# Pool cleaner for home pools

**What and for whom**
- A corded, tracked robotic pool cleaner whose filters lift out from the top.
- For owners of private pools up to 12 x 6 m and 3 m deep who want floor, walls and waterline cleaned without supervision.
- Middle of the price range: cost matters, but a leak or a lost part costs us more.

**Volume and maker**
- 20,000 a year.
- We mould plastics and rubber and assemble by hand. We have no machining centre or press shop.
- The tooling budget allows few left- and right-hand pairs.

**Cleaning**
- Moves 17 m³/h of water and holds back sand of 0.12 mm.
- Holds 2.5 litres, or 1 kg, of wet debris.
- Drives at 14 m/min or more and climbs vertical walls.
- The owner can set how strongly it works sideways along the waterline.

**Handling**
- At most 12 kg dry, without the cable.
- Stores in a bay 600 mm long, 550 mm wide and 400 mm high, whatever its settings.
- Owners lift it out by the handle while it is full of water, let go of the handle, and haul the robot by its cable. It must stand all three.
- Filters are emptied without tools and without turning the robot over.

**Power and safety**
- Runs from our poolside supply of 30 V DC and 6 A, and takes at most 150 W.
- Uses our floating two-core cable, 11 mm thick. The supply stands up to 3 m back from the middle of a long side.
- The cable must not wind up as the robot turns.
- IP68 to 5 m.
- A 12 mm test finger must not reach the pump's moving blades.

**Environment**
- Chlorinated or salt water, and sun on the deck.

# The design

**What the brief means in numbers**

- Depth: 5 m of water is 0.5 bar, or 0.05 N/mm², on everything sealed.
- Lifting: 10.5 kg of robot and about 10 kg of trapped water weigh 20.5 x 9.81 = 200 N.
- Flow: 17 m³/h is 4.7 l/s.
- Cable: 3 m of deck, 8.5 m to the far corner and 3 m of depth make 14.5 m. I take 18 m.

**1. Two slim filters, with the pump between them**

The pump stands in the middle, so its jet presses both rollers down equally. A cassette stands on each side of it, 300 x 152 x 52 mm. Inside, each has 291 x 143 x 36 mm, or 1.5 litres.

One filter of the same depth would be about 580 mm long, and the body is only 323 mm wide between the tracks. One filter of double depth fits on one side only, and pushes pump and jet off the middle.

Water enters through two floor slots of 20 x 170 mm, at about 0.7 m/s. It leaves the cassettes through four panels with 100 micrometre mesh, about 0.14 m² before the braces. A rubber flap over each slot keeps the dirt in when the pump stops.

**2. One gearmotor for both tracks**

The pump takes 24 V x 4.2 A = 101 W and a gearmotor 24 x 1.6 = 38 W, together 139 W. A second gearmotor would allow tank steering, but makes 177 W against the 150 W allowed. So one gearmotor drives one track, and the two rollers carry the drive across to the other.

- Speed: 72 rpm x 15/18 teeth = 60 rpm at the rollers. On 88 mm rings that is 16.6 m/min.
- Pull: 3 N m on a pitch radius of 24.8 mm is 121 N in the track.
- Roller torque: 121 N x 29.8 mm = 3.6 N m. The 12 mm square tube with 2 mm walls sees 3600 / (2 x 100 x 2) = 9 MPa.
- Tension: the TPU track is moulded 1.9 % short, which gives about 70 N when new. At the rated pull the slack side keeps 70 - 60 = 10 N. At the 6 N m peak it goes slack, and the track might jump a tooth; that is to be tested. TPU relaxes and will lose the 10 N too, so a tensioner must be added.

The price is steering. The robot is meant to turn by pulses of the pump, checked by a gyroscope. But the pump motor's 0.6 N m peak loses to floor friction, 6 N x 0.6 x 0.2 m = 0.7 N m, so a steering device is needed.

**3. Holding on to a wall**

The outlet's open area is about 2,260 mm², so at 17 m³/h the jet leaves at 2.1 m/s and pushes with 4.7 x 2.1 = 10 N. The robot should weigh about 6 N in water, so rings and brushes together need a friction coefficient of 0.6. That is why the rings are soft, soaking foam. Foam blocks in the chassis keep the wet weight low.

The gearmotor would tilt the robot: 1.09 kg at 84 mm is 92 kg mm. A stainless block inside the far track weighs 0.49 kg in water, at 185 mm, and gives 91 kg mm back.

**4. One dry box, with few ways in for water**

Both motors and the board share one box of PP-GF30. Its 3.5 mm side wall spans 115 mm and sees 27 MPa with both edges held, or 40 MPa if the lower edge can turn.

A flat gasket 8 mm wide at 1 MPa would need 685 x 8 = 5.5 kN, or 460 N from each of 12 screws in plastic. A 3.5 mm round cord in a 2.6 mm groove needs about 135 N a screw, and outside pressure pushes the cover on.

Each shaft has a twin-lip seal, and a 16 mm spigot centres its motor on the seal's bore. Motor screws sit on O-rings.

**5. A handle that steers, lifts and folds**

Upright, the handle stands about 475 mm high, too tall for the storage bay, so it swings 73° to either side. Two floats of about 0.7 litre, one at each end of the grip, hold it up in water.

Its pivots slide in slots and latch every 11 mm, up to 44 mm either way. With the pivots 316 mm apart, that skews the handle by up to 15.6°, and the floats should then make the robot creep sideways along the waterline.

In air the handle falls on to its stops: 0.90 kg x 9.81 x 0.192 m x (1 - cos 73°) = 1.20 J. I estimate 9 N m on each stop, so the pivots are PBT-GF30 on stainless pins. At each end the grip's root meets a float sleeve's end wall, 6.5 to 7 mm thick; the two walls carry the 200 N lift.

**6. Pump, outlet and fingers**

A 62 mm three-bladed impeller on an 80 W, 2,800 rpm motor runs in a duct with under 2 mm at the tips. The outlet's slots are 7 to 8 mm wide, and the duct's mouth stands 11 mm above the box. Both stop a 12 mm finger, but not its tapered tip.

**7. Cable and leads**

- A two-part clamp grips the jacket and holds the plug down, so no pull reaches the contacts.
- A swivel in the cable has a slip ring for the current and a ball bearing for the pull.
- The board's three leads have plugs of 7.92, 3.96 and 5.0 mm pitch, so none closes a circuit on another's header.
- The gearmotor's leads pass between the pump motor and the box wall.

**Making**

- Visible shells (side plates, top frame, lids, handle): ASA, for sun. Injection moulded with 0.6° of draft.
- Chassis: ABS, with slides for the sides and roller arms.
- Wheels, pulleys and latches: acetal. Roller caps: PA6, running wet.
- Loaded small parts: PBT-GF30. Filter panels: PP-GF30, moulded on to the mesh.
- One side plate fits both sides; the only handed pair is the corner fins.
- Cassettes and roller cores: PP. Tracks: TPU, moulded as endless loops. Brush skins: TPE.
- Gasket, valves, flaps and fins: pressed rubber. Rings, float cores and buoyancy blocks: foam, moulded to shape.
- Metal is kept to sawn bar and tube, headed pins and coiled springs.
- Bought: motors, bearings, seals, screws, slip ring, plugs and strain relief.

**Assembly**

1. Fit socket and motors in the box, then press the seals over the centred shafts. Fit the board, close the cover, leak-test, and fit the impeller.
2. Fit drain valves and trim weight to the chassis, then the motor unit and the complete cassettes.
3. Fit lids, handle and pivots to the top frame. Screw it down from below with eight screws.
4. Pass the cable's plug through the outlet grille. Clamp the cable, plug it in through the top, screw the clamp down, and fit the grille.
5. Snap in the rollers. Fit pulleys, guide wheels, foam blocks, tracks and side plates.
6. Click in the floats and run the robot in a tank.

Service follows the same paths. Four screws free a side plate and its track, and three free the grille over impeller and plug.

**Check against the brief**

The changes called for are not in the model yet: it still has the old impeller and duct.

- 17 m³/h: missed. I estimate 13.5 to 14.5 m³/h with the duct's losses, to be tested. Impeller and duct must be laid out anew for less loss before release, as more speed would take (17/14)³ x 101 W = 181 W. Blade angles, hub and outlet area have to be worked out together, so that the jet still pushes with 10 N.
- Sand of 0.12 mm: met by the mesh, 0.10 mm. Leakage round panels and lids is to be tested: the panels have 0.3 mm of play and may need a soft lip.
- Debris: met, 3.0 litres; the cassettes are laid out for 0.5 kg each.
- Speed: met, 16.6 m/min at rated motor speed.
- Wall climbing: to be tested. At 14 m³/h the jet falls to about 7 N, and the friction needed rises to 0.9; the new impeller and duct must restore the 10 N.
- Sideways work: the setting is there, up to 15.6°; its effect is to be tested.
- Whole pool unsupervised: missed until the robot has a steering device.
- Mass: met, 10.5 kg.
- Storage: met. At the worst settings it is about 525 mm long, 490 wide and 350 high.
- Lifting full: to be tested. With end walls of 4 to 4.5 mm I estimate 24 MPa at the grip's root, or 48 MPa at a jerk. ASA yields at about 45 MPa and a jerk can double the load, which would leave nothing in hand before 20 kg drops on a foot. At 6.5 to 7 mm it is 24 x (4.25/6.75)² = 9.5 MPa, or 19 MPa at a jerk. Walls this thick can hide voids, so the first mouldings are to be sawn through.
- Dropped handle: to be tested, with 1,000 drops. The ASA edges round the stop will bed in, and the margin is small: the stops need more area.
- Hauling by the cable: to be tested for slip in the clamp, the splice and the swivel's potting.
- Emptying without tools: met. The handle must lie away from the lid that opens.
- 30 V, 150 W: to be tested. The motors take 139 W, which leaves 11 W for the board and the cable's losses. At 5 A that is 0.44 ohm, which 36 m of 1.4 mm² core uses up alone; your cable's core size has to be asked. The board's limit for the motors, 5 A, is 150 W by itself and must come down.
- Cable reach: met, 18 m. Winding up: the swivel is free to turn; its drag is to be tested.
- IP68 to 5 m: to be tested on every box and swivel. Creep in the warm wall at 40 MPa has to be worked out; it may need ribs.
- Test finger: met at the grille, 48 mm from the blades. Not shown at the duct's mouth, 4 mm from them: the tip's reach has to be drawn, and a guard added if it touches.
- Chlorine, salt and sun: to be tested. The 304 button springs must become 316; acetal's life in chlorine is to be worked out.
- Cost: not costed.

One more weak spot: the traction bridge loses 1.6² x 0.9 = 2.3 W in a closed box. I expect about 120 °C there, to be measured; a heat path to the box wall must lower it.

design.py (build123d, millimetres) builds the pieces and their assembly, and ends with product, the parts list, where each made piece names the folder of its shop programs. Its other words: bodies: what moves as one, the first standing still; joins: how the copies of a body hold; joints: a tree, each at 0 in the pose drawn; after: joints that move first; holds_by: the pair that keeps a setting, or hand, or load; stops: copies that meet at the end of a range; loops: pins that close a linkage; couples: gears, screws, belts and cables; rolls: how it runs on the floor; springs: their two ends; cables: drawn only; order: each copy with the way it comes from, and how far; show: about six seconds of the product at work; along: threaded on before the wire is fixed; limbs: a latch, tab or flap that bends as part of its piece; yearly: how many are made in a year; spec: the ratings, loads, sizes and flows of such a product; turn: leaves its place by turning; drives: what moves each axis; tools: tool points with their payload. Part 1 of 3:

FILE: design.py
"""Corded, tracked robotic pool cleaner with two top-loading filter cassettes.

x runs along the travel, y across, z up. Sizes across the robot are distances from its middle plane.
"""
import functools
import math

from build123d import *


# ---------------------------------------------------------------- general
DRAFT = 0.6  # degrees, on every moulded wall
LEAN = math.tan(math.radians(DRAFT))
WALL, SKIN_WALL = 2.5, 3  # frame and handle; lids and side plates
PILOT = {2.9: 2.3, 3.5: 2.8, 4.2: 3.35}  # holes for thread-forming screws
CLEAR = {2.9: 3.2, 3.5: 3.9, 4.2: 4.6, 4: 4.3}

# ---------------------------------------------------------------- running gear
ROLLER_X, ROLLER_Z = 168, 44
RING_D, RING_W, RING_Y = 88, 33, 113
SKIN_D, SKIN_L, FIN_D, FIN_ROWS, FINGER_PITCH = 48, 153, RING_D, 20, 8  # the wet rings give, and the fins bear on the floor
CORE_D, CORE_L, CORE_KEY = 43, 77, 1.1
TUBE, TUBE_WALL, TUBE_R, TUBE_L = 12, 2, 2.5, 364  # square centre tube
JOURNAL_D, CAP_D, CAP_Y = 12, 18, 192
FLANGE_D = 66
TRACK_Y, TRACK_W, TRACK_T, LUG_H = 177, 20, 4, 9
TRACK_TEETH, TOOTH_H, WHEEL_TEETH, PULLEY_TEETH = 92, 2.8, 18, 15  # a lug on every second tooth
# The track is moulded for drums and guide wheels that stand this much closer. Fitting stretches it by 1.9 %, to about 70 N.
TRACK_SHORT, GUIDE_SHORT = 1.4, 2
PULLEY_Z, PULLEY_HUB_D, PIN_AF, BEARING_Y = 138, 19.6, 11.6, 192
GUIDE_X, GUIDE_Z = 66, 122
GUIDE_D, POST_D, POST_Y = 53, 10.5, 194

# ---------------------------------------------------------------- chassis
CHASSIS_WALL, FLOOR_Z, SIDE_Y = 3.6, 14, 161.4
GUARD_X, GUARD_Z = 184, 94
TUB = [(116, FLOOR_Z, 14), (121, 62, 30), (136, GUARD_Z)]
HUMP = [(108, GUARD_Z), (90, 146, 14), (0, 168, 30)]  # top edge of the side walls
ARM_X, ARM_Y, ARM_T = 134, 193.6, 3.6  # outboard arms that carry the rollers
SHELF_Z, SHELF_Y, POCKET_X, POCKET_TOP = 23, 197.5, (44, 95), 68
INLET_W, INLET_L = 20, 170  # under the middle of each cassette
DRAIN_X, DRAIN_Y, DRAIN_D = 84, 124, 42
WEIGHT, WEIGHT_Y, WEIGHT_Z, WEIGHT_SCREW_X = (80, 45, 20), 175, 47.5, 25  # inside the far track: it balances the gearmotor, so that the robot sinks level

# ---------------------------------------------------------------- side plates
PLATE_Y, PLATE_RIM_Y, PLATE_BACK_Y, PLATE_CREASE_Z, PLATE_FOOT_Z = 210, 194, 166, 37, 15
PLATE_FACE = [(179, 0), (179, 55, 14), (88, 60, 48), (78, 133, 16), (0, 163, 6)]
PLATE_RIM = [(203, 0), (203, 72, 31), (108, 82, 26), (100, 151, 36), (0, 186, 30)]
LOW_SCREW, LOW_BOSS_Y = (130, 49), 199
SLOT_XS = (-106, -35.5, 35.5, 106)
FIN = Pos(191, -203.5, 0) * Rot(0, 0, 36)  # on the near side plate's front nose
FIN_STEMS, FIN_SEAT_Y = [(189, 28), (189, 36)], 198.5

# ---------------------------------------------------------------- top frame and lids
SPINE_X, SPINE_Z, SKIRT_Z, HOUSING_Z = 44.5, 262.6, 240, 242
FRAME_EDGE = [(131, 82), (118, 105, 20), (112, 131, 60), (90, 166, 10), (58, 168, 8), (57, HOUSING_Z, 10), (SPINE_X, HOUSING_Z), (SPINE_X - 0.5, 285)]
FRAME_ARCH = [(165.1, 60), (163.2, HOUSING_Z, 3), (153, HOUSING_Z), (143, 249.5, 5), (0, 273.5, 780)]
HINGE_X, HINGE_Z, HINGE_Y, HINGE_D, SILL_T = 155, 100, 75, 5, 3.3
FRAME_SCREW_X, FRAME_SCREW_YS = 139.5, (151, HINGE_Y)  # at the corners, and behind each hinge
LID_FOOT_Z, LID_GAP, LID_TAPER, LID_BLEND, LID_OPEN = 95.5, 0.5, 0.22, 3, 67
LID_SIDE = [(185, 80), (180, 127), (173, 170), (164, 213), (155, 236), (145, 251), (129, 268)]  # (y, z) at x = 40
LID_WAVE = [(-150, 199), (-112, 192), (-68, 195), (-7, 180), (60, 184), (104, 184), (150, 199)]  # (y, z) of the step under the sunk panel
LID_CREASE = [(87, 166), (126, 193)]  # (x, z): the smile runs on across the sides
RECESS_X, RECESS_Y = 76, 46
LATCH_X, LATCH_Z, LATCH_SCREW, LATCH_FOOT_T = 79.7, 236.5, (17, 217), 3.6
LEAF_X, LEAF_Z, LEAF_T, LEAF_W, LATCH_BEND = SPINE_X - 3.5, 205, 1.8, 20, 7  # the latch's spring, and the degrees that free it
OUTLET_W, OUTLET_YS, OUTLET_T, DUCT_D = 80, (-53, 94), 3, 70.6  # the cover over impeller and cable plug
OUTLET_SCREWS = [(0, -45), (-28, 86), (28, 86)]
CABLE_Y, CABLE_D, RELIEF_R, RELIEF_HEADING = 60, 11, 34, 212

# ---------------------------------------------------------------- handle
PIVOT_Z, PIVOT_Y, NOTCH_PITCH, NOTCHES = 209.5, 158, 11, 4
NEAR_X, FAR_X = 1 * NOTCH_PITCH, NOTCHES * NOTCH_PITCH  # where the two adjusters are latched
SKEW = math.degrees(math.atan2(FAR_X - NEAR_X, 2 * PIVOT_Y))
HANDLE_RISE = 17  # degrees above the level, on either stop
ARM_R, ARM_IN_Y, SEAM_Y, HANDLE_Y, ARM_SCREW_X = 17, 181, 192, 205, 173
SLEEVE = [(171, 0, 30), (247, -90, 20), (284, 0, 70), (247, 90, 20)]
SLEEVE_Y, SLEEVE_LIP, GRIP_X, GRIP_W, CATCH_Y = 62, 50, (187, 222), 34, 45
SLEEVE_FLOOR = SLEEVE_Y + 7  # inside of a sleeve's end wall, which carries the robot's weight into the grip
FLOAT_INSET, FLOAT_Y = 11.6, SLEEVE_FLOOR + 2
FLUTE_X, FLUTE_D, SLEEVE_VENT = 281, 54, (234, 58)
PIN_D, PIN_L, PIN_HEAD, PIN_HEX, PIN_TAP, SLEEVE_D, TRUNNION_D = 8, 46.8, (13, 2.5), (6.8, 11), 11, 14, 6
DOG_R, DOG_HALF = (7.3, 13.8), 45  # the stop of the swing: radii and half its angle
BUTTON_W, BUTTON_Z, BUTTON_TRAVEL = 34, (224, 239.2), 7
GUIDE_SCREW = (21, 184.5)
EAR_SCREW, EAR_Z, EAR_T = (30, 124), 237.8, 3.2  # hold the guide's top to the spine
SPRING_D, SPRING_WIRE, SPRING_L, SPRING_FREE, SPRING_Y, SPRING_Z = 8, 0.8, 29, 36, 134, 231.5

# ---------------------------------------------------------------- filters
CASSETTE_X, CASSETTE_Z, CASSETTE_W, CASSETTE_L, CASSETTE_H = 84.5, 24, 52, 300, 152
CASSETTE_WALL, REBATE_WALL, PANEL_PLAY = 4.3, 2.3, 0.3
PANEL_T, FRAME_T, PANEL_TAB_YS, PANEL_TAB_L, PANEL_OPEN, MESH_T = 8, 2.6, range(-120, 121, 60), 16, 28, 0.5
SEAT_X = CASSETTE_W / 2 - PANEL_T  # the ledge on which a panel lies
CLIP_Y, CLIP_H, CLIP_POST_D, CLIP_OPEN, HOOK_R, LUG_W = 82, 7, 7, 66, (21.9, 25.6), 6
DETENT_R, DETENT_T, DETENT_BEND = SEAT_X - 0.8, 1.6, 5
FLAP_STEM_X, FLAP_STEM_YS, FLAP_STEM_D = -15.1, (-80, -30, 30, 80), 3.2

# ---------------------------------------------------------------- motor unit
BOX_W, BOX_L, BOX_Z, BOX_TOP, BOX_STEP, BOX_WALL, BOX_FLANGE = 83, 271, 60, 178, (42, 8), 3.5, 4.2
FLANGE_W, FLANGE_L, MOUNT, COVER_T = 106, 292, (36, 148), 3.5
COVER_SCREWS = [(s * 49, y) for s in (1, -1) for y in range(-135, 136, 54)]
GASKET_D, GASKET_GROOVE, GASKET_INSET, DESICCANT_Y = 3.5, (4.6, 2.6), 0.9, -80  # round cord, squeezed by a quarter
GEARMOTOR_Y, GEARMOTOR_FLANGE, GEARMOTOR_HOLES, DRIVE_SHAFT_D, DRIVE_SHAFT_AF = 129.5, 60, 48, 10, 6
PUMP_D, PUMP_PCD, PUMP_SHAFT_D = 66, 48, 8
LEADS_X = -PUMP_D / 2 - 1.5  # the gearmotor's leads pass between the pump motor and the wall
SEAL_D, SEAL_W, DRIVE_SEAL_Y = 19, 7, 142
SPIGOT_D, SPIGOT_PLAY = 16, 0.08  # centres each motor in the bore that holds its seal
IMPELLER_D, IMPELLER_Z, IMPELLER_H, BLADE_SWEEP, BLADE_RISE = 62, 191, 22, 96, 16
SOCKET_D, SOCKET_Y, SOCKET_Z = 24, CABLE_Y + 2, 194
CLAMP_EAR, CLAMP_T, CLAMP_H, CLAMP_SCREW, CLAMP_BITE = 24, 4, 30, (11, 21), 0.7
SCREW_SEAL_D, SCREW_SEAL_DEPTH = 6.3, 0.8  # pocket of a 4 x 1 O-ring under a screw's head
BOARD_W, BOARD_L, BOARD_T, BOARD_Y, BOARD_Z, BOARD_HOLES = 62, 84, 1.6, 86, 148, (54, 76)
# Each lead has a pitch of its own, so that none closes a circuit on another's header.
PLUG_PITCH = {"supply": 7.92, "pump": 3.96, "drive": 5}  # JST B2P3-VH, B2P-VH and B02P-NV, all 10 A
BOARD_PLUGS = {"supply": (-21.5, 20), "pump": (-21.5, 2), "drive": (-21.5, -18)}

# ---------------------------------------------------------------- cable: its 18 m are drawn short
SWIVEL_AT, SWIVEL_HEADING, SWIVEL_D, SWIVEL_L = (-572, -19, 20), -19, 36, 128
SPINDLE_D, SPINDLE_SEAL_D, SPINDLE_END, THRUST_Z, LEAD_D, LEAD_END, TAIL_END = 12, 20, -40, -16.5, 8, -30, -82
BALL_AT, BALL_HEADING, BALL_D = (-826, 103, 23), -22, 46
SPLICE_AT, SPLICE_HEADING = (-524, 16, 9), 48
SUPPLY_PLUG_AT = (-1090, 20, 15)


# ================================================================ drawing aids
def contour(corners, grow=0.0):
    """A closed outline through corners (x, y) or (x, y, radius), moved outward by grow."""
    points = [Vector(c[0], c[1]) for c in corners]
    way = math.copysign(1, sum(points[k - 1].cross(p).Z for k, p in enumerate(points)))
    runs = []
    for k, corner in enumerate(corners):
        a, b = (points[k] - points[k - 1]).normalized(), (points[(k + 1) % len(points)] - points[k]).normalized()
        out = (Vector(a.Y, -a.X) + Vector(b.Y, -b.X)) * way
        tip = points[k] + out * (grow / (1 + a.dot(b)))
        if len(corner) == 2:
            runs.append([tip])
            continue
        turn = math.atan2(a.cross(b).Z, a.dot(b)) * way
        radius = max(corner[2] + grow * math.copysign(1, turn), 0.3)
        reach = radius * math.tan(abs(turn) / 2)
        runs.append([tip - a * reach, tip - out.normalized() * math.copysign(radius / math.cos(turn / 2) - radius, turn), tip + b * reach])
    edges = []
    for k, run in enumerate(runs):
        if len(run) == 3:
            edges.append(Edge.make_three_point_arc(*run))
        edges.append(Edge.make_line(run[-1], runs[(k + 1) % len(runs)][0]))
    return Wire(edges)


def both(half):
    """A symmetric outline from its right half."""
    return list(half) + [(-c[0], *c[1:]) for c in reversed(half) if c[0]]


def rect(w, h, r=0, at=(0, 0)):
    return [(at[0] + i * w / 2, at[1] + j * h / 2, *([r] if r else [])) for i, j in ((1, -1), (1, 1), (-1, 1), (-1, -1))]


def span(x0, x1, y0, y1, r=0):
    return rect(abs(x1 - x0), abs(y1 - y0), r, ((x0 + x1) / 2, (y0 + y1) / 2))


def stepped(plane, corners, *levels):
    """An outline carried through levels (height above the plane, grow)."""
    return Solid.make_loft([plane.offset(h) * contour(corners, g) for h, g in levels], ruled=True)


def slab(plane, corners, h0, h1, grow=0.0):
    """An outline extruded square from height h0 to h1."""
    return Solid.extrude(Face(plane.offset(h0) * contour(corners, grow)), plane.z_dir * (h1 - h0))


def drafted(plane, corners, h0, h1, grow=0.0):
    """An outline extruded from h0, narrowing toward h1 by the draft."""
    return stepped(plane, corners, (h0, grow), (h1, grow - LEAN * abs(h1 - h0)))


def cone(plane, at, d0, h0, d1, h1):
    base = Plane(plane.from_local_coords((*at, h0)), plane.x_dir, plane.z_dir * math.copysign(1, h1 - h0))
    return Solid.make_cylinder(d0 / 2, abs(h1 - h0), base) if d0 == d1 else Solid.make_cone(d0 / 2, d1 / 2, abs(h1 - h0), base)


def rod(plane, at, d, h0, h1):
    return cone(plane, at, d, h0, d, h1)


def peg(plane, at, d, h0, h1):
    """A boss or a cored hole: d across at h0, narrowing toward h1 by the draft."""
    return cone(plane, at, d, h0, d - 2 * LEAN * abs(h1 - h0), h1)


def turned(profile):
    """A solid of revolution about z from corners (radius, z)."""
    return Solid.revolve(Face(Plane.XZ * contour(profile)), 360, Axis.Z)


def four(x, y):
    return [(i * x, j * y) for i in (1, -1) for j in (1, -1)]


def polar(r, degrees):
    return r * math.cos(math.radians(degrees)), r * math.sin(math.radians(degrees))


def sector(radii, middle, half, h0, h1, lean=LEAN):
    """A piece of a ring about the y axis, narrowing from h0 toward h1."""
    rings = []
    for h, less in ((h0, 0), (h1, lean * abs(h1 - h0))):
        arcs = [[polar(r, middle + k * (half - math.degrees(less / r))) for k in (-1, 0, 1)] for r in (radii[0] + less, radii[1] - less)]
        sides = [Edge.make_line(arcs[0][2], arcs[1][2]), Edge.make_three_point_arc(*arcs[1][::-1]), Edge.make_line(arcs[1][0], arcs[0][0])]
        rings.append(SIDE.offset(h) * Wire([Edge.make_three_point_arc(*arcs[0]), *sides]))
    return Solid.make_loft(rings, ruled=True)


def hexagon(across_flats):
    return [polar(across_flats / math.sqrt(3), 60 * k) for k in range(6)]


def read_off(rows, at):
    """The value between rows (place, value)."""
    (a, u), (b, v) = next(((p, q) for p, q in zip(rows, rows[1:]) if at <= q[0]), rows[-2:])
    return u + (v - u) * min(max((at - a) / (b - a), 0), 1)


def barbed_stem(d, grip):
    """A rubber stem that is pulled through a hole, from z = 0 up."""
    return turned([(0, -0.5), (d / 2, -0.5), (d / 2, grip), (d / 2 + 0.7, grip), (d / 2 + 0.7, grip + 0.6), (d / 2 - 0.8, grip + 3), (0, grip + 3)])


TOP, SIDE, END = Plane.XY, Plane.XZ, Plane.YZ  # heights along +z, -y and +x
CUT, KEEP = Mode.SUBTRACT, Mode.INTERSECT


# ================================================================ the track's path
def track_runs(pitch, fitted):
    """The pitch line, clockwise from the pulley: (centre, signed radius, normal's angle in, angle out, straight after)."""
    short, slack = (0, 0) if fitted else (TRACK_SHORT, GUIDE_SHORT)
    guide, x = slack - (GUIDE_D / 2 + LUG_H + TRACK_T / 2), ROLLER_X - short
    wheel, pulley = (n * pitch / math.tau for n in (WHEEL_TEETH, PULLEY_TEETH))
    wheels = [((0, PULLEY_Z - short), pulley), ((GUIDE_X, GUIDE_Z), guide), ((x, ROLLER_Z), wheel), ((-x, ROLLER_Z), wheel), ((-GUIDE_X, GUIDE_Z), guide)]
    leaves = []
    for (a, ra), (b, rb) in zip(wheels, wheels[1:] + wheels[:1]):
        far = math.dist(a, b)
        leaves.append((math.atan2(b[1] - a[1], b[0] - a[0]) + math.acos((ra - rb) / far), math.sqrt(far**2 - (ra - rb) ** 2)))
    runs = []
    for k, (centre, r) in enumerate(wheels):
        start, way = leaves[k - 1][0], math.copysign(1, r)
        runs.append((centre, r, start, start - way * (way * (start - leaves[k][0]) % math.tau), leaves[k][1]))
    return runs


def track_pitch(fitted):
    """The pitch at which a whole number of teeth goes round the wheels."""
    pitch = 10
    for _ in range(12):
        pitch = sum(r * (a - b) + straight for _, r, a, b, straight in track_runs(pitch, fitted)) / TRACK_TEETH
    return pitch


PITCH, DRUM_PITCH = track_pitch(fitted=False), track_pitch(fitted=True)  # the track is drawn as moulded; the drums suit it as stretched
RUNS = track_runs(PITCH, fitted=False)
WHEEL_R, PULLEY_R = (n * DRUM_PITCH / math.tau - TRACK_T / 2 for n in (WHEEL_TEETH, PULLEY_TEETH))
DRUM_WALL = TOOTH_H + 1.5


def on_track(run, angle, out=0.0):
    (x, z), r = run[:2]
    return Vector(x + (r + out) * math.cos(angle), z + (r + out) * math.sin(angle))


def track_teeth():
    """Each tooth's place, its outward angle in degrees, and the wheel that it lies on; one is on top of the pulley."""
    teeth, s = [], RUNS[0][1] * ((RUNS[0][2] - math.pi / 2) % math.tau) % PITCH
    for k, run in enumerate(RUNS):
        _, r, a, b, straight = run
        arc = r * (a - b)
        while s < arc + straight - 1e-6:
            angle = a - min(s, arc) / r
            teeth.append((on_track(run, angle) + Vector(math.sin(angle), -math.cos(angle)) * max(s - arc, 0), math.degrees(angle), k if s < arc else None))
            s += PITCH
        s -= arc + straight
    return teeth


def wheel_phase(k):
    return next(angle for _, angle, on in track_teeth() if on == k)


# ================================================================ chassis
def tub_room(wall):
    """The inside of the tub; its side walls lean out by the draft."""
    y = SIDE_Y - 0.72 * wall
    section = both(TUB[:2] + [(TUB[2][0] + 4.7, GUARD_Z + 10), (TUB[2][0] + 6, 200)])
    return slab(SIDE, section, -170, 170, -wall) & slab(END, both([(y - 168 * LEAN, 0), (y + 32 * LEAN, 200)]), -200, 200)


def arm_gap():
    """The room for a track wheel, between the tub's side and the outboard arm."""
    return stepped(TOP, span(ARM_X, 300, -ARM_Y, -100), (0, 44 * LEAN), (GUARD_Z, -50 * LEAN))


def make_chassis():
    seat = (ROLLER_X, ROLLER_Z)
    with BuildPart() as chassis:
        # one quarter: tub, side wall and brush guard
        add(slab(SIDE, [(0, FLOOR_Z)] + TUB + [(0, GUARD_Z)], 0, SIDE_Y))
        add(slab(SIDE, [(0, 80), (HUMP[0][0], 80)] + HUMP[:2] + [(0, HUMP[2][1])], SIDE_Y - 6, SIDE_Y))
        guard = [(130, GUARD_Z), (GUARD_X, GUARD_Z, 1), (GUARD_X - 0.2, 87.5), (GUARD_X - 2.5, 87.5), (GUARD_X - 3, GUARD_Z - 3), (130, GUARD_Z - 3)]
        add(slab(SIDE, guard, 0, SIDE_Y))
        add(slab(SIDE, [(126, 79), (178, 79, 3), (GUARD_X - 1.5, 92), (132, 92)], SIDE_Y - 4, SIDE_Y) & drafted(TOP, span(100, 200, -SIDE_Y, -SIDE_Y + 2.8), 92, 70))
        add(tub_room(CHASSIS_WALL), mode=CUT)
        # shelf, foam pocket and the box of the roller arm
        add(drafted(SIDE, span(-5, ARM_X + 1, SHELF_Z - 1.5, POCKET_TOP + 1.5), SIDE_Y, SHELF_Y) - arm_gap())
        for x0, x1, top in ((-9, POCKET_X[0] - 1.5, 80), (POCKET_X[0] + 1.5, POCKET_X[1] - 1.5, POCKET_TOP - 1.5), (POCKET_X[1] + 1.5, ARM_X - 3.3, POCKET_TOP - 1.5)):
            add(drafted(SIDE, span(x0, x1, SHELF_Z + 1.5, top, 1), SHELF_Y + 1, SIDE_Y, 0.4), mode=CUT)
        for x in SLOT_XS[2:]:  # tongues in the side plate's slots
            add(drafted(SIDE, rect(10, 2.1, at=(x, SHELF_Z)), SHELF_Y - 0.5, 202))
        add(peg(SIDE, LOW_SCREW, 8.8, SIDE_Y, LOW_BOSS_Y) - arm_gap())
        add(peg(SIDE, LOW_SCREW, PILOT[4.2] + 0.1, LOW_BOSS_Y, SIDE_Y + 0.6), mode=CUT)
        # outboard arm with its C-shaped seat, open outward and down
        arm = [(ARM_X - 1.5, SHELF_Z - 0.5), (152, 29), (185, 29, 14), (185, 61, 16), (ARM_X - 1.5, POCKET_TOP + 0.5)]
        add(drafted(SIDE, arm, ARM_Y - 0.4, ARM_Y + ARM_T) - arm_gap() - peg(SIDE, LOW_SCREW, 5, 200, 190))
        add(peg(SIDE, seat, CAP_D + 7, ARM_Y + 1, 201))
        add(rod(SIDE, seat, CAP_D, ARM_Y - 2, 202), mode=CUT)
        with Locations(Pos(ROLLER_X, 0, ROLLER_Z) * Rot(0, -45, 0)):
            add(stepped(SIDE, both([(11, -30), (CAP_D / 2 - 0.4, -5), (CAP_D / 2 - 0.4, 0)]), (ARM_Y - 2, 0), (202, 0.1)), mode=CUT)
        # guide wheel post and the pulley's plain bearing
        add([peg(SIDE, (GUIDE_X, GUIDE_Z), 12.6, SIDE_Y, 166), peg(SIDE, (GUIDE_X, GUIDE_Z), POST_D, 166, POST_Y), peg(SIDE, (0, PULLEY_Z), 26, SIDE_Y, 165.6)])
        add([peg(SIDE, (GUIDE_X, GUIDE_Z), PILOT[4.2] + 0.1, POST_Y, SIDE_Y + 0.3), peg(SIDE, (0, PULLEY_Z), PULLEY_HUB_D + 0.6, 166, 157)], mode=CUT)
        # inlet slot with its collar, spoked drain opening, and cassette guides whose tops slope to lead it in
        inlet = rect(INLET_W, INLET_L, 4, (CASSETTE_X, 0))
        add(drafted(TOP, inlet, FLOOR_Z + 2, CASSETTE_Z, 2.5))
        add(stepped(TOP, inlet, (FLOOR_Z - 1, 2), (FLOOR_Z + 2, 0.1), (CASSETTE_Z + 1, 0)), mode=CUT)
        with BuildSketch(TOP.offset(FLOOR_Z)):
            with Locations((DRAIN_X, -DRAIN_Y)):
                Circle(DRAIN_D / 2)
                Circle(5.5, mode=CUT)
                for angle in (45, -45):
                    Rectangle(DRAIN_D + 2, 3.5, rotation=angle, mode=CUT)
                Circle(2.1)
        extrude(amount=CHASSIS_WALL, mode=CUT)
        inner, outer, foot = CASSETTE_X - CASSETTE_W / 2 - 0.2, CASSETTE_X + CASSETTE_W / 2 + 0.3, FLOOR_Z + 1.5
        add(drafted(TOP, span(inner - 3.2, inner, -SIDE_Y + 0.5, -143), foot, 90) - slab(SIDE, [(inner, 72), (inner - 1.8, 91), (inner, 91)], 140, SIDE_Y))
        add((drafted(TOP, span(outer, 140, -148.5, -145.5), foot, 90) & slab(SIDE, both(TUB), 0, 170, -1)) - slab(SIDE, [(outer, 72), (outer + 6, 91), (outer, 91)], 140, SIDE_Y))
        lead_in = slab(END, [(-CASSETTE_L / 2, 54), (-CASSETTE_L / 2 - 8, 71), (-CASSETTE_L / 2, 71)], 60, 110)
        add([drafted(TOP, rect(2.6, 10, at=(CASSETTE_X + way * 12, -CASSETTE_L / 2 - 5.3)), foot, 70) - lead_in for way in (1, -1)])
        # motor unit post, cored from below
        mount = (MOUNT[0], -MOUNT[1])
        add(peg(TOP, mount, 11, FLOOR_Z + 2, BOX_Z - COVER_T))
        add([peg(TOP, mount, PILOT[4.2], BOX_Z, 43), peg(TOP, mount, 5.5, FLOOR_Z - 1, 40)], mode=CUT)
        # cradle of a lid hinge, and screw holes for the top frame
        r = HINGE_D / 2 + 0.25
        cradle = [(HINGE_X - 2, GUARD_Z - 1), (HINGE_X + r + 2.6, GUARD_Z - 1), (HINGE_X + r + 2.2, HINGE_Z + 1.5), (HINGE_X + r + 0.05, HINGE_Z + 1.5), (HINGE_X + r, HINGE_Z - r, 2), (HINGE_X - 1.9, HINGE_Z - r)]
        add([slab(SIDE, cradle, HINGE_Y - 7, HINGE_Y + 7) & drafted(TOP, rect(30, 2.6, at=(HINGE_X, y - HINGE_Y)), GUARD_Z - 1, 110) for y in (-4.7, 0, 4.7)])
        add([rod(TOP, (FRAME_SCREW_X, -y), CLEAR[4.2], GUARD_Z - 3, GUARD_Z) for y in FRAME_SCREW_YS], mode=CUT)
        add(slab(TOP, span(0, 300, -300, 0), 0, 200), mode=KEEP)
        mirror(about=Plane.YZ)
        mirror(about=Plane.XZ)
        # seats of the trim weight, on the far side only
        for x in (-WEIGHT_SCREW_X, WEIGHT_SCREW_X):
            add([peg(SIDE, (x, WEIGHT_Z), 9.4, 1 - SIDE_Y, -WEIGHT_Y), drafted(SIDE, span(x - 1.1, x + 1.1, SHELF_Z, POCKET_TOP), 1 - SIDE_Y, -WEIGHT_Y)])
            add(peg(SIDE, (x, WEIGHT_Z), PILOT[4.2], -WEIGHT_Y, -SIDE_Y - 0.3), mode=CUT)
    return chassis.part


def make_drain_valve():
    """A rubber disc under the floor: the pump sucks it shut, the water inside pushes it open."""
    with BuildPart() as valve:
        with BuildSketch(SIDE):
            Polygon((0, 0), (0, -2.4), (8, -2.4), (DRAIN_D / 2 + 4, -1.2), (DRAIN_D / 2 + 4, 0), align=None)
        revolve(axis=Axis.Z)
        add(barbed_stem(4.2, CHASSIS_WALL))
    return valve.part


def make_trim_weight():
    with BuildPart() as weight:
        with BuildSketch():
            Rectangle(*WEIGHT[:2])
            with GridLocations(2 * WEIGHT_SCREW_X, 0, 2, 1):
                Circle(CLEAR[4.2] / 2, mode=CUT)
        extrude(amount=WEIGHT[2])
    return weight.part


def make_buoyancy_block():
    with BuildPart() as block:
        with BuildSketch():
            RectangleRounded(POCKET_X[1] - POCKET_X[0] - 2, POCKET_TOP - SHELF_Z - 2, 3)
        extrude(amount=36, taper=1)
        with Locations((0, 0, 36)):
            Cone(12, 13, 3, align=(Align.CENTER, Align.CENTER, Align.MAX), mode=CUT)
    return block.part


# ================================================================ side plates
@functools.cache
def plate_body(wall=0.0):
    """The bell of a side plate, less wall: flat face, rounded bevel, and the bevel below the crease."""
    rows = [(0, PLATE_Y, 0.3, 1), (0.5, 205.5, 0.5, 0.85), (0.86, 200, 0.85, 0.5), (1, PLATE_RIM_Y, 1, 0)]
    between = lambda t: both([tuple(a + t * (b - a) for a, b in zip(face, rim)) for face, rim in zip(PLATE_FACE, PLATE_RIM)])
    crown = Solid.make_loft([SIDE.offset(y - wall * sink) * contour(between(t), -wall * inset) for t, y, inset, sink in rows])
    drop = PLATE_CREASE_Z - PLATE_FOOT_Z
    return crown - slab(END, [(-PLATE_Y - 10, PLATE_CREASE_Z + drop), (-PLATE_Y + 20, PLATE_CREASE_Z - 2 * drop), (-240, PLATE_CREASE_Z - 2 * drop)], -220, 220, wall)


def plate_hood(wall=0.0):
    """The deep part of the rim, over the pulley and the guide wheels."""
    return stepped(SIDE, both(PLATE_RIM), (PLATE_RIM_Y, -wall), (PLATE_BACK_Y, 0.4 - wall))


def make_side_plate():
    with BuildPart() as plate:
        add(plate_body())
        add(plate_body(SKIN_WALL), mode=CUT)
        add((plate_hood() - plate_hood(SKIN_WALL)) & stepped(SIDE, span(-150, 150, 97, 200), (PLATE_RIM_Y, 0), (PLATE_BACK_Y, -0.4)))
        add(stepped(SIDE, both([(230, -10), (230, 23), (154, 23, 3), (146, PLATE_FOOT_Z, 3)]), (PLATE_RIM_Y - 1, 0), (PLATE_Y + 1, 0.25)), mode=CUT)
        for way in (1, -1):
            # sunk screws
            for (x, z), foot in (((GUIDE_X, GUIDE_Z), POST_Y), (LOW_SCREW, LOW_BOSS_Y)):
                add(peg(SIDE, (way * x, z), 13.6, PLATE_Y - 1, foot))
                add([peg(SIDE, (way * x, z), 9, PLATE_Y, foot + WALL), cone(SIDE, (way * x, z), 11, PLATE_Y, 8.5, PLATE_Y - 1.2), rod(SIDE, (way * x, z), CLEAR[4.2], foot, foot + 3)], mode=CUT)
            # socket that keeps a roller's cap in its open seat
            add((peg(SIDE, (way * ROLLER_X, ROLLER_Z), CAP_D + 4.8, PLATE_Y - 1, 201.6) - peg(SIDE, (way * ROLLER_X, ROLLER_Z), CAP_D + 0.8, 201.5, PLATE_Y)) & plate_body(1.2))
            # seats of the corner fin's stems
            add(drafted(SIDE, rect(9, 16, 4, (way * FIN_STEMS[0][0], 32)), PLATE_Y, FIN_SEAT_Y, 0.1) & plate_body(1.2))
            add([peg(SIDE, (way * x, z), 3.8, PLATE_Y, FIN_SEAT_Y - 1) for x, z in FIN_STEMS], mode=CUT)
        add([drafted(SIDE, rect(11, 2.8, 0.8, (x, SHELF_Z)), 207, 198) for x in SLOT_XS], mode=CUT)
        # spigot for the inner ring of the 6002 bearing, with six crush ribs that are 0.24 tight
        add([peg(SIDE, (0, PULLEY_Z), 18.6, PLATE_Y - 1, BEARING_Y + 9), rod(SIDE, (0, PULLEY_Z), 14.86, BEARING_Y + 9, BEARING_Y + 1.5), cone(SIDE, (0, PULLEY_Z), 14.86, BEARING_Y + 1.5, 14, BEARING_Y + 0.5)])
        for x, z in (polar(6.62, 30 + 60 * k) for k in range(6)):
            add([rod(SIDE, (x, PULLEY_Z + z), 2, BEARING_Y + 9, BEARING_Y + 3), cone(SIDE, (x, PULLEY_Z + z), 2, BEARING_Y + 3, 1.2, BEARING_Y + 1.6)])
        add(peg(SIDE, (0, PULLEY_Z), 11, BEARING_Y, PLATE_Y - SKIN_WALL), mode=CUT)
        # stiffening ribs
        for w, h, at in ((236, 1.6, (0, 46)), (120, 1.6, (0, 100)), (1.6, 82, (0, 87))):
            add(drafted(SIDE, rect(w, h, at=at), PLATE_Y - 2, 202.5))
    return plate.part


def make_corner_fin_right():
    """A rubber web with two blades; it lies on the side plate's nose, and its stems snap through."""
    to_fin = FIN.inverse()
    with BuildPart() as fin:
        web = [(3.5, 40.5), (-3.2, 40.5), (-4.5, 25), (-11, 9), (-8.5, 8), (-1, 23.2), (3.5, 23.2)]
        add(slab(END, web, -13, 13) & slab(SIDE, both([(3, 8), (12.5, 40.5)]), -5, 15))
        for x, (reach, low) in ((-4.6, (13, 2)), (4.6, (17, 8))):
            add(slab(END, [(-1, 40), (-5, 40), (-reach - 1, low + 3, 1), (2 - reach, low - 1, 1), (-2, 23.5)], x - 1.3, x + 1.3))
        add([to_fin * plate_body(), to_fin * slab(SIDE, span(150, 220, 0, 60), 150, PLATE_RIM_Y + 1.5)], mode=CUT)
        with Locations(*[to_fin * Pos(x, -206, z) * Rot(-90, 0, 0) for x, z in FIN_STEMS]):
            add(barbed_stem(3.5, 206 - FIN_SEAT_Y))
    return fin.part


def make_corner_fin_left():
    with BuildPart() as fin:
        add(make_corner_fin_right().mirror(Plane.YZ))
    return fin.part


# ================================================================ top frame
def frame_body(wall=0.0):
    return slab(SIDE, both([(FRAME_EDGE[0][0] + 0.3, 50)] + FRAME_EDGE), -170, 170, -wall) & slab(END, both(FRAME_ARCH), -140, 140, -wall)


def under_spine(depth):
    """All that lies more than depth under the spine's arched face."""
    return slab(END, both(FRAME_ARCH), -60, 60, -depth)


def spine_height(y):
    radius = FRAME_ARCH[-1][2]
    return SPINE_Z - radius + math.sqrt(radius**2 - y**2)


def outlet_outline():
    return span(-OUTLET_W / 2, OUTLET_W / 2, *OUTLET_YS, 10)


def adjuster_slot():
    return rect(2 * FAR_X + SLEEVE_D + 5.4, SLEEVE_D + 0.5, SLEEVE_D / 2, (0, PIVOT_Z))


def frame_openings():
    """The room between the bare end walls, the filter bays, and the arches over the chassis' bearings."""
    return (
        slab(END, both(FRAME_ARCH), -140, 140, -WALL) & slab(SIDE, span(-150, 150, 40, 178), -170, 170),
        slab(END, both([(150, 170), (138, SKIRT_Z)]), -70, 70),
        slab(SIDE, both([(150, 40), (150, 82), (82, 82), (80, 135, 14), (0, 160, 20)]), -170, 170),
    )


def make_top_frame():
    with BuildPart() as frame:
        add(frame_body())
        add(frame_body(WALL), mode=CUT)
        for opening in frame_openings():
            add(opening, mode=CUT)
        for way in (1, -1):
            add(slab(END, both([(138, SKIRT_Z - 1), (137.9, HOUSING_Z + 0.1)]), way * SPINE_X, way * 70), mode=CUT)
        with Locations(Rot(0, 0, 0), Rot(0, 0, 180)):
            # adjuster housing: raised face, slot, button window, vents, screw holes
            add(drafted(SIDE, rect(111, 40, 11, (0, 218.5)), 162.5, 165.2))
            add([drafted(SIDE, rect(w, 2, at=(0, z)), 165, 168) for w, z in ((92, PIVOT_Z + 8.5), (43, BUTTON_Z[0] - 1.5))])  # ledges that stiffen the bar over the slot
            add(stepped(SIDE, adjuster_slot(), (158, 0), (167, 0.1)), mode=CUT)
            add(stepped(SIDE, span(-BUTTON_W / 2 - 0.3, BUTTON_W / 2 + 0.3, BUTTON_Z[0] - 0.3, 246), (156, 0), (167, 0.12)), mode=CUT)
            for way in (1, -1):
                for k, top in enumerate((234.5, 234.5, 234.5, 233.5, 230)):
                    add(drafted(SIDE, rect(3.2, top - 220.5, 1, (way * (24 + 6.3 * k), (top + 220.5) / 2)), 166, 159), mode=CUT)
                add(rod(SIDE, (way * GUIDE_SCREW[0], GUIDE_SCREW[1]), CLEAR[2.9], 160, 166), mode=CUT)
                ear = (way * EAR_SCREW[0], -EAR_SCREW[1])  # boss for the guide's top
                add([peg(TOP, ear, 7.8, 255, EAR_Z) & under_spine(1), drafted(TOP, span(way * 32, way * (SPINE_X - 1), ear[1] - 0.9, ear[1] + 0.9), 255, SKIRT_Z + 0.5) & under_spine(1)])
                add(peg(TOP, ear, PILOT[3.5], EAR_Z, EAR_Z + 11.5), mode=CUT)
            # sill with its upstand, screw bosses and the fingers that close the lid hinges
            add(slab(TOP, [(112, -163.5), (121, -163.5), (121, -156.5), (146, -155), (146, 155), (121, 156.5), (121, 163.5), (112, 163.5)], GUARD_Z, GUARD_Z + SILL_T))
            add(drafted(TOP, span(112, 112 + SILL_T, -163.5, 163.5), GUARD_Z + SILL_T, 114))
            for way in (1, -1):
                r, hook = HINGE_D / 2 + 0.25, 4
                finger = [(144, GUARD_Z), (HINGE_X - r + 0.05, GUARD_Z), (HINGE_X - r, HINGE_Z + r, 2), (HINGE_X + 2, HINGE_Z + r), (HINGE_X + 1.9, HINGE_Z + r + hook), (HINGE_X - r - hook, HINGE_Z + r + hook, 5), (HINGE_X - r - hook - 0.2, GUARD_Z + SILL_T), (144, GUARD_Z + SILL_T)]
                add(slab(SIDE, finger, way * HINGE_Y - 7, way * HINGE_Y + 7) & drafted(TOP, rect(40, 12.4, at=(150, -way * HINGE_Y)), GUARD_Z, 110))
                add(drafted(TOP, span(FRAME_SCREW_X + 3, HINGE_X - r - 0.5, way * HINGE_Y - 1.3, way * HINGE_Y + 1.3), GUARD_Z + 1, HINGE_Z + r + hook - 0.8))
                for y in FRAME_SCREW_YS:
                    boss = (FRAME_SCREW_X, way * y)
                    add([peg(TOP, boss, 9, GUARD_Z + 1, GUARD_Z + 16.5), drafted(TOP, span(113, boss[0] - 3, boss[1] - 1.2, boss[1] + 1.2), GUARD_Z + 1, GUARD_Z + 15)])
                    add(peg(TOP, boss, PILOT[4.2], GUARD_Z, GUARD_Z + 14), mode=CUT)
        # seat of the outlet grille, with the opening through which impeller, cable plug and clamp are reached
        add((drafted(TOP, outlet_outline(), SPINE_Z, 248, 2.6) & under_spine(1)) - under_spine(OUTLET_T + WALL))
        add([peg(TOP, (x, y), 8, spine_height(y) - 4, spine_height(y) - 14) for x, y in OUTLET_SCREWS])
        add(drafted(TOP, outlet_outline(), SPINE_Z + 1, 250, 0.35) - under_spine(OUTLET_T), mode=CUT)
        add([rod(TOP, (0, 0), DUCT_D + 0.8, 245, 270), slab(TOP, span(-32, 32, 0, SOCKET_Y + 17, 5), 245, 270)], mode=CUT)
        add([peg(TOP, (x, y), PILOT[3.5], spine_height(y), spine_height(y) - 15) for x, y in OUTLET_SCREWS], mode=CUT)
    return frame.part


def make_outlet_grille():
    """The cover in the spine: grille, duct round the impeller, and cable entry, whose hole passes the cable's plug."""
    mouth, entry = BOX_TOP + 11, (0, CABLE_Y)  # too close above the motor box for a finger
    with BuildPart() as grille:
        add((drafted(TOP, outlet_outline(), 250, SPINE_Z + 1) & under_spine(0)) - under_spine(OUTLET_T))
        add(peg(TOP, (0, 0), DUCT_D, SPINE_Z - 2, mouth) - peg(TOP, (0, 0), DUCT_D - 4.8, mouth, SPINE_Z - 2))
        with BuildSketch(TOP.offset(SPINE_Z + 1)):
            for outer, inner in ((32, 25), (23, 16), (14, 6)):
                Circle(outer)
                Circle(inner, mode=CUT)
            with PolarLocations(18, 8):
                Rectangle(30, 2, mode=CUT)
        extrude(amount=-6, mode=CUT)
        add(peg(TOP, entry, 33.2, SPINE_Z - 5.5, SPINE_Z - 0.6))
        add([rod(TOP, entry, 26, 250, 270), peg(TOP, entry, 30, 250, SPINE_Z - 3.6)], mode=CUT)
        for x, y in OUTLET_SCREWS:
            add([rod(TOP, (x, y), 7.4, spine_height(y) - 1.2, 270), rod(TOP, (x, y), CLEAR[3.5], 250, 270)], mode=CUT)
    return grille.part


# ================================================================ lids
def ease(t):
    t = min(max(t, 0), 1)
    return t * t * (3 - 2 * t)


def lid_profile(y):
    """The lid's section at y, from the foot up: recess, lip, knee, the steps of the smile and the wave, sunk panel, top crease and crown."""
    wave, y = read_off(LID_WAVE, y), abs(y)
    t, border, cheek = min(y / 154, 1) ** 2, ease((y - 108) / 32), 2.5 * ease((y - 100) / 20)
    top, crease = SPINE_Z + 0.6 - 11 * (y / 143) ** 2, 240 + 3 * border - 2 * (y / 175) ** 8
    panel = 83 + 0.56 * (240 - wave) + 7 * border
    return [
        (30, 80), (154 - 5 * t + cheek, 80), (162 - 5 * t + cheek, 109 - 4 * t), (167 - 5.5 * t, 112 - 4 * t, 4), (168.5 - 6 * t, 130 - 12 * t, 6),
        (160 - 11 * t, 143 + 11 * t, 50), (146 - 20 * t, 160 + 31 * t, 4), (142 - 20 * t, 161 + 31 * t), (panel + 2.5, wave - 0.2), (panel, wave),
        (84 + 5 * border, crease, 4), (66, crease + 0.8 * (top - crease), 25), (30, top + 1),
    ]


@functools.cache
def lid_body(wall=0.0):
    front = Solid.make_loft([SIDE.offset(-y) * contour(lid_profile(y), -wall) for y in range(-175, 176, 14)])
    walls = []
    for x in (20, 190):
        side = [Vector(x, y - LID_TAPER * (x - 40) - wall * (1 + 0.5 * ease((z - 190) / 70)), z) for y, z in [(LID_SIDE[0][0] + 1, 70)] + LID_SIDE]
        other = [Vector(p.X, -p.Y, p.Z) for p in side]
        walls.append(Wire([Edge.make_spline(side), Edge.make_line(side[-1], other[-1]), Edge.make_spline(other[::-1]), Edge.make_line(other[0], side[0])]))
    return front & Solid.make_loft(walls, ruled=True)


def lid_crease(way):
    """A small step across one side of the lid, which runs out toward the foot."""
    surface = lambda x, z, out: (x, way * (read_off([p[::-1] for p in LID_SIDE], z) - LID_TAPER * (x - 40) + out), z)
    return Solid.make_loft([Wire.make_polygon([surface(x, z, -0.7), surface(x - 0.1, z + 0.2, 2), surface(x + 8, z - 12, 2)]) for x, z in LID_CREASE], ruled=True)


def lid_rim(grow=0.0):
    """All that lies behind and under the lid's edge."""
    return slab(SIDE, [(0, 60), (200, 60), (200, LID_FOOT_Z - LID_GAP - 0.6), (124, LID_FOOT_Z - LID_GAP + 0.5)] + FRAME_EDGE[1:] + [(0, FRAME_EDGE[-1][1])], -180, 180, LID_GAP + grow)


def recess_outline():
    return [(30, -RECESS_Y - 0.6), (RECESS_X, -RECESS_Y, 6), (RECESS_X, RECESS_Y, 6), (30, RECESS_Y + 0.6)]


def make_lid():
    with BuildPart() as lid:
        add(lid_body())
        sides = lid.faces().filter_by(lambda face: abs(face.center().Y) > 150 and face.area > 10000)
        fillet(sides.edges().filter_by(lambda edge: edge.center().X > 35 and edge.center().Z > 85 and abs(edge.center().Y) < 165), LID_BLEND)
        add(lid_body(SKIN_WALL), mode=CUT)
        for way in (1, -1):
            add(lid_crease(way), mode=CUT)
            # hinge bar between two webs; the mould reaches it through a window at the foot
            y = way * HINGE_Y
            add(drafted(END, span(y - 9.4, y + 9.4, LID_FOOT_Z + 1.2, 104.5), 165, HINGE_X - 3) & lid_body(1.2))
            add(drafted(END, span(y - 6.6, y + 6.6, 85, 109), 170, 145), mode=CUT)
            add(rod(SIDE, (HINGE_X, HINGE_Z), HINGE_D, -y - 8, -y + 8))
            # boss for the latch
            add(peg(END, (way * LATCH_SCREW[0], LATCH_SCREW[1]), 7.6, 104, LATCH_X) & lid_body(1.2))
            add(peg(END, (way * LATCH_SCREW[0], LATCH_SCREW[1]), PILOT[3.5], LATCH_X, LATCH_X + 10.5), mode=CUT)
            # rib that holds the cassette down, and cheek beside the latch
            add(drafted(END, span(way * 109, way * 111.2, CASSETTE_Z + CASSETTE_H + 0.1, 225), 138, 96) & lid_body(1.2))
            add(drafted(END, span(way * (RECESS_Y - 1), way * (RECESS_Y + 2.6), LATCH_Z + 0.5, 270), 88, 40) & lid_body(1.2))
        # ledges that lap the frame's sill, so that little water passes the filters by
        for y0, y1 in ((-143, -HINGE_Y - 8), (8 - HINGE_Y, HINGE_Y - 8), (HINGE_Y + 8, 143)):
            add(drafted(END, span(y0, y1, GUARD_Z + SILL_T + 0.3, GUARD_Z + SILL_T + 2.4), 162, 143) & lid_body(1.2))
        add(lid_rim(), mode=CUT)
        add(slab(TOP, recess_outline(), LATCH_Z, 280), mode=CUT)
    return lid.part


def make_lid_latch():
    """An upright leaf with a finger tray, whose nose lies under the spine's skirt.
    The fingers pull the ridge outward, which frees the nose and swings the lid open; shutting, the skirt's face bends the leaf the same way."""
    foot, top, floor = LATCH_X - LATCH_FOOT_T, SKIRT_Z - 0.4, LATCH_Z + 0.3
    bracket = [(LEAF_X, LEAF_Z), (LEAF_X, LEAF_Z - 4, 1.5), (LATCH_X, LEAF_Z - 4, 3), (LATCH_X, LATCH_SCREW[1] + 5), (foot, LATCH_SCREW[1] + 5), (foot, LEAF_Z, 1)]
    leaf = [(LEAF_X, LEAF_Z - 1), (LEAF_X + LEAF_T, LEAF_Z - 1), (LEAF_X + LEAF_T, floor + 1), (LEAF_X, floor + 1)]
    tray = [(LEAF_X, floor), (67.6, floor, 2), (67.6, 246.4), (RECESS_X - 0.6, 240), (RECESS_X - 0.6, 243), (67, 250, 2), (62, 250, 1), (62, 247.6, 1), (65, 246.4), (65, top, 1), (LEAF_X, top, 0.8)]
    with BuildPart() as latch:
        add([drafted(SIDE, bracket, 0, LATCH_SCREW[0] + 7), drafted(SIDE, leaf, 0, LEAF_W / 2), drafted(SIDE, tray, 0, RECESS_Y - 0.5)])
        add(slab(TOP, [(RECESS_X, 6 - RECESS_Y), (RECESS_X - 5, 6 - RECESS_Y), (RECESS_X - 10, -RECESS_Y), (RECESS_X, -RECESS_Y)], LATCH_Z, 260), mode=CUT)
        add(rod(END, (-LATCH_SCREW[0], LATCH_SCREW[1]), CLEAR[3.5], foot - 1, LATCH_X + 1), mode=CUT)
        mirror(about=Plane.XZ)
    return latch.part

# ================================================================ handle: x along the arms, y along the pivot
def arm_outline():
    return [(-ARM_R, -ARM_R + 0.3, 16.5), (196, -21), (196, 21), (-ARM_R, ARM_R - 0.3, 16.5)]


def sleeve_room(wall):
    return stepped(SIDE, SLEEVE, (SLEEVE_FLOOR, -wall - 1.4), (SEAM_Y + 1, -wall))


def sleeve_mouth(h0, h1, grow=0.0):
    """The open side of a sleeve, where the float shows."""
    return stepped(SIDE, span(244, 300, -SLEEVE_LIP, SLEEVE_LIP), (h0, grow - LEAN * (SEAM_Y - h0)), (h1, grow + LEAN * (h1 - SEAM_Y)))


def arm_face(wall):
    """All that lies outside an arm's inner face, which leans by the draft."""
    return slab(TOP, [(-20, -ARM_IN_Y - wall - 0.2), (200, 2.2 - ARM_IN_Y - wall), (200, -220), (-20, -220)], -40, 40)


def grip_outline(past=0.0):
    half = GRIP_W / 2 + past * LEAN
    return [(GRIP_X[0], 0.5 - GRIP_W / 2, 14), (GRIP_X[1] + past, -half), (GRIP_X[1] + past, half), (GRIP_X[0], GRIP_W / 2 - 0.5, 14)]


def dog(angle, h0, h1, grow=0.0):
    """The adjuster's dog, pointing at angle: a piece of a ring, as high as the slot lets through."""
    ring = sector((DOG_R[0] - grow, DOG_R[1] + grow), 0, DOG_HALF + grow / 2, h0, h1, 0 if grow else LEAN)
    return Rot(0, -angle, 0) * (ring & (slab if grow else drafted)(SIDE, rect(40, SLEEVE_D + grow / 8), h0, h1))


def make_handle():
    with BuildPart() as handle:
        # inner half of an arm, with the boss for its screw
        add(slab(SIDE, arm_outline(), 170, SEAM_Y) & arm_face(0))
        add(drafted(SIDE, arm_outline(), SEAM_Y, 170, -WALL) & arm_face(WALL), mode=CUT)
        add(peg(SIDE, (ARM_SCREW_X, 0), 9, ARM_IN_Y - 0.5, SEAM_Y))
        add([drafted(SIDE, rect(1.8, 34 + 0.03 * x, at=(x, 0)), ARM_IN_Y + 1, SEAM_Y - 0.5) for x in (40, 85, 130)])
        # float sleeve, with guide ribs at its lips and on its flanks
        add(stepped(SIDE, SLEEVE, (SLEEVE_Y - 0.5, -4.5), (SLEEVE_Y + 1, -2.4), (SLEEVE_Y + 4, -1.35), (SEAM_Y, 0)))
        add(drafted(SIDE, SLEEVE, ARM_IN_Y, SEAM_Y, 0.12) & slab(SIDE, arm_outline(), 170, SEAM_Y, -1))
        ribs = [drafted(SIDE, span(245, 290, way * (SLEEVE_LIP - 3), way * (SLEEVE_LIP + 3)), SLEEVE_Y, SEAM_Y + 2) for way in (1, -1)]
        ribs += [Pos(213, 0, way * 46) * Rot(0, way * 40, 0) * drafted(SIDE, rect(30, 4), SLEEVE_Y, SEAM_Y + 2) for way in (1, -1)]
        add(sleeve_room(3).cut(*ribs), mode=CUT)
        add(stepped(SIDE, SLEEVE, (SLEEVE_FLOOR, 0.2 - FLOAT_INSET), (SEAM_Y + 1, 1.6 - FLOAT_INSET)), mode=CUT)
        add(sleeve_mouth(SLEEVE_FLOOR, SEAM_Y + 1), mode=CUT)
        notch = [(GRIP_X[1], 8), (240, 9, 3), (241, 34, 20), (252, 48.6), (300, 48.6)]  # in the end wall, with a slot for the float's prong
        add(slab(SIDE, notch + [(x, -z, *r) for x, z, *r in reversed(notch)], SLEEVE_Y - 2, SLEEVE_FLOOR), mode=CUT)
        add([rod(SIDE, (SLEEVE_VENT[0], way * SLEEVE_VENT[1]), 4, SLEEVE_Y - 2, SLEEVE_FLOOR) for way in (1, -1)], mode=CUT)
        add(slab(TOP, [(160, 0), (160, -SLEEVE_Y - 0.7), (GRIP_X[1], -SLEEVE_Y), (284, -SLEEVE_Y - 0.7), (284, 0)], -90, 90), mode=CUT)
        # grip: a ribbed channel, open away from the pivot
        add(slab(SIDE, grip_outline(), 0, SLEEVE_Y + 1.5))
        for y0, y1 in ((1.1, 21.5), (23.7, CATCH_Y - 0.2), (CATCH_Y + 2, SLEEVE_Y - 0.3)):
            add(slab(SIDE, grip_outline(5), 0, SLEEVE_Y, -3) & drafted(END, span(-y1, -y0, -30, 30), GRIP_X[1], GRIP_X[0], 0.2), mode=CUT)
        add(drafted(END, span(-SLEEVE_Y - 1, -CATCH_Y - 1, -1.4, 1.4), GRIP_X[0] + 1, GRIP_X[1]))  # the float's hook rides out on this rib
        # hub of the pivot, with the arc in which the adjuster's dog swings and the block that stops it
        swing, hub = 90 - HANDLE_RISE, SEAM_Y - 3.2
        add([peg(SIDE, (0, 0), 2 * DOG_R[0] - 1, ARM_IN_Y + 1, hub), sector((6, 12.4), 90, 76, ARM_IN_Y + 1, hub)])
        add([sector((11, 16), 90 + way * 66, 11, ARM_IN_Y + 1, hub) for way in (1, -1)])  # buttresses behind the dog's outer corner
        for room in (sector((DOG_R[0] - 0.4, DOG_R[1] + 0.4), -90, swing, 178, hub + 1, 0), *[dog(way * swing - 90, 178, hub + 1, 0.4) for way in (1, -1)]):
            add(room, mode=CUT)
        add([sector((7.2, 9.8), 90 + way * 24, 18, hub, ARM_IN_Y + WALL + 0.2) for way in (1, -1)], mode=CUT)
        add([drafted(SIDE, hexagon(PIN_HEX[0] + 0.35), hub, 178), peg(SIDE, (ARM_SCREW_X, 0), PILOT[4.2], SEAM_Y, ARM_IN_Y + 0.3)], mode=CUT)
        mirror(about=Plane.XZ)
    return handle.part


def cover_body(wall=0.0):
    """An arm's outer half: thinner at the pivot, and ending in the C-shaped rim round the float."""
    outline = arm_outline()[:1] + [(188.6, -20.85, 12)] + SLEEVE[1:] + [(188.6, 20.85, 12)] + arm_outline()[3:]
    lifted = lambda top: stepped(SIDE, outline, (SEAM_Y - bool(wall), -wall), (top - 3 - 0.4 * wall, -0.15 - wall), (top - wall, -3 - 0.4 * wall))
    thin = stepped(SIDE, arm_outline(), (SEAM_Y - bool(wall), -wall), (HANDLE_Y - 6 - 0.4 * wall, -0.15 - wall), (HANDLE_Y - 3 - wall, -3 - 0.4 * wall))
    step = slab(TOP, [(-30, -180), (72 + wall, -180), (72 + wall, 3 + wall - HANDLE_Y), (80 + wall, wall - HANDLE_Y), (80 + wall, -220), (-30, -220)], -40, 40)
    body = (lifted(HANDLE_Y) - step) + (thin & slab(TOP, span(-30, 72 + wall, -220, -180), -40, 40))
    return body - stepped(SIDE, SLEEVE, (SEAM_Y - 2, 0.3 - FLOAT_INSET + wall), (HANDLE_Y + 1, 0.5 - FLOAT_INSET + wall)) - sleeve_mouth(SEAM_Y - 2, HANDLE_Y + 1, wall)


def make_arm_cover():
    with BuildPart() as cover:
        add(cover_body())
        add(cover_body(WALL), mode=CUT)
        for x, top, foot, screw_d in ((0, HANDLE_Y - 3, SEAM_Y - 3, 4), (ARM_SCREW_X, HANDLE_Y, SEAM_Y, 4.2)):
            add(peg(SIDE, (x, 0), 13.6, top - 1, foot))
            add([peg(SIDE, (x, 0), 8.8, top, SEAM_Y + 3), cone(SIDE, (x, 0), 10.6, top, 8.4, top - 1), rod(SIDE, (x, 0), CLEAR[screw_d], SEAM_Y, SEAM_Y + 3)], mode=CUT)
        add(stepped(SIDE, hexagon(PIN_HEX[0]), (SEAM_Y - 3, 0.6), (SEAM_Y - 2.4, 0.12), (SEAM_Y, 0.1)), mode=CUT)
    return cover.part


def float_flute(wall=0.0):
    """The finger groove along a float's crest."""
    return cone(SIDE, (FLUTE_X, 0), FLUTE_D + 2 * wall, 210, FLUTE_D - 4 + 2 * wall, 60)


def float_body(wall=0.0):
    """A float from its open end to the ridged outer end."""
    body = drafted(SIDE, SLEEVE, FLOAT_Y - bool(wall), 215, -FLOAT_INSET - wall)
    ridge = slab(END, [(-60, -80), (-60, 80), (wall - HANDLE_Y + 2.5, 80), (wall - HANDLE_Y - 2, 0), (wall - HANDLE_Y + 2.5, -80)], 150, 300)
    return (body & ridge) - float_flute(wall)


def make_float_shell():
    with BuildPart() as shell:
        add(float_body())
        add(float_body(2), mode=CUT)
    return shell.part


def make_float_core():
    with BuildPart() as core:
        add(float_body(2.2))
        add(slab(SIDE, span(150, 300, -80, 80), 60, FLOAT_Y + 3.2), mode=CUT)
    return core.part


def make_float_cap():
    """Welded into the shell. Its prong clicks behind a rib of the grip; lifting the prong lets the float out."""
    x, face = GRIP_X[1] + 0.3, CATCH_Y - 0.3
    prong = [(x, 1 - FLOAT_Y), (x + 2.2, 1 - FLOAT_Y), (x + 1.9, 9 - face), (x + 0.6, 9 - face), (x + 0.2, 4 - face), (x - 1.3, 0.8 - face), (x - 1.3, -face), (x, -face)]
    with BuildPart() as cap:
        section = lambda h0, h1, inset: slab(SIDE, SLEEVE, h0, h1, -FLOAT_INSET - inset) - rod(SIDE, (FLUTE_X, 0), FLUTE_D - 3.8 + 2 * inset, h0, h1)
        add([section(FLOAT_Y - 2, FLOAT_Y, 0), section(FLOAT_Y, FLOAT_Y + 3, 2.1) - section(FLOAT_Y, FLOAT_Y + 3, 3.7)])
        add(slab(TOP, prong, -7, 7) & drafted(SIDE, rect(20, 12, at=(x, 0)), FLOAT_Y, 30))
    return cap.part


def make_handle_pin():
    """Its hexagon sits in the arm and the arm's cover, which hold it while its M4 screw is driven."""
    (head, high), (across, flats) = PIN_HEAD, PIN_HEX
    with BuildPart() as pin:
        with BuildSketch(SIDE):
            Polygon((0, 0), (across / 2 - 0.1, 0), (PIN_D / 2, -1), (PIN_D / 2, -PIN_L), (head / 2, -PIN_L), (head / 2, -PIN_L - high), (0, -PIN_L - high), align=None)
        revolve(axis=Axis.Z)
        with BuildSketch():
            Circle(PIN_D)
            RegularPolygon(across / 2, 6, major_radius=False, mode=CUT)
        extrude(amount=-flats, mode=CUT)
        add([rod(TOP, (0, 0), 4, 0, -PIN_TAP), rod(TOP, (0, 0), 3.3, 0, -PIN_TAP - 2)], mode=CUT)
    return pin.part


def make_adjuster():
    """The handle's bearing. It slides and turns on its trunnions, its flat shoe keeps it from rolling, and its dog stops the swing."""
    inner, outer = -12, 16.3  # the gap to the arm takes up what the full diagonal needs
    # The collar carries the dog round the pin. Its back slopes to clear the frame at the full skew, and its round heel passes the slot's end
    heel = 1.4
    collar = [(-DOG_R[1] - 0.2, -outer), (heel, -outer), (heel, -8.2), (0, -7.8), (-SLEEVE_D / 2 - 0.5, -11.4), (-DOG_R[1] - 0.2, -11.4)]
    with BuildPart() as adjuster:
        add(rod(SIDE, (0, 0), SLEEVE_D, inner + 1, outer - 1))
        for way in (1, -1):
            add(peg(TOP, (0, 0), TRUNNION_D, 0, way * 13.2))
            add(drafted(TOP, span(-8.2, 8.2, 1, -inner, 1), 0, way * (SLEEVE_D / 2 + 0.02)))
            add(drafted(TOP, collar, 0, way * (SLEEVE_D / 2 + 0.02)))
        add([rod(SIDE, (heel, 0), SLEEVE_D, 10.2, outer - 0.1), dog(180, outer - 1, 31)])
        add(drafted(SIDE, rect(2.5, 5, 1, (-sum(DOG_R) / 2, 0)), 31, outer - 2), mode=CUT)
        add([peg(SIDE, (0, 0), PIN_D + 0.5, h, 2) for h in (inner, outer)] + [peg(TOP, (0, 0), 2.2, way * 14, way * 7.5) for way in (1, -1)], mode=CUT)
        add(cone(SIDE, (0, 0), PIN_D + 0.8, outer, PIN_D + 0.3, outer - 5), mode=CUT)  # the bore flares, so that the pin does not bear on its edge
    return adjuster.part
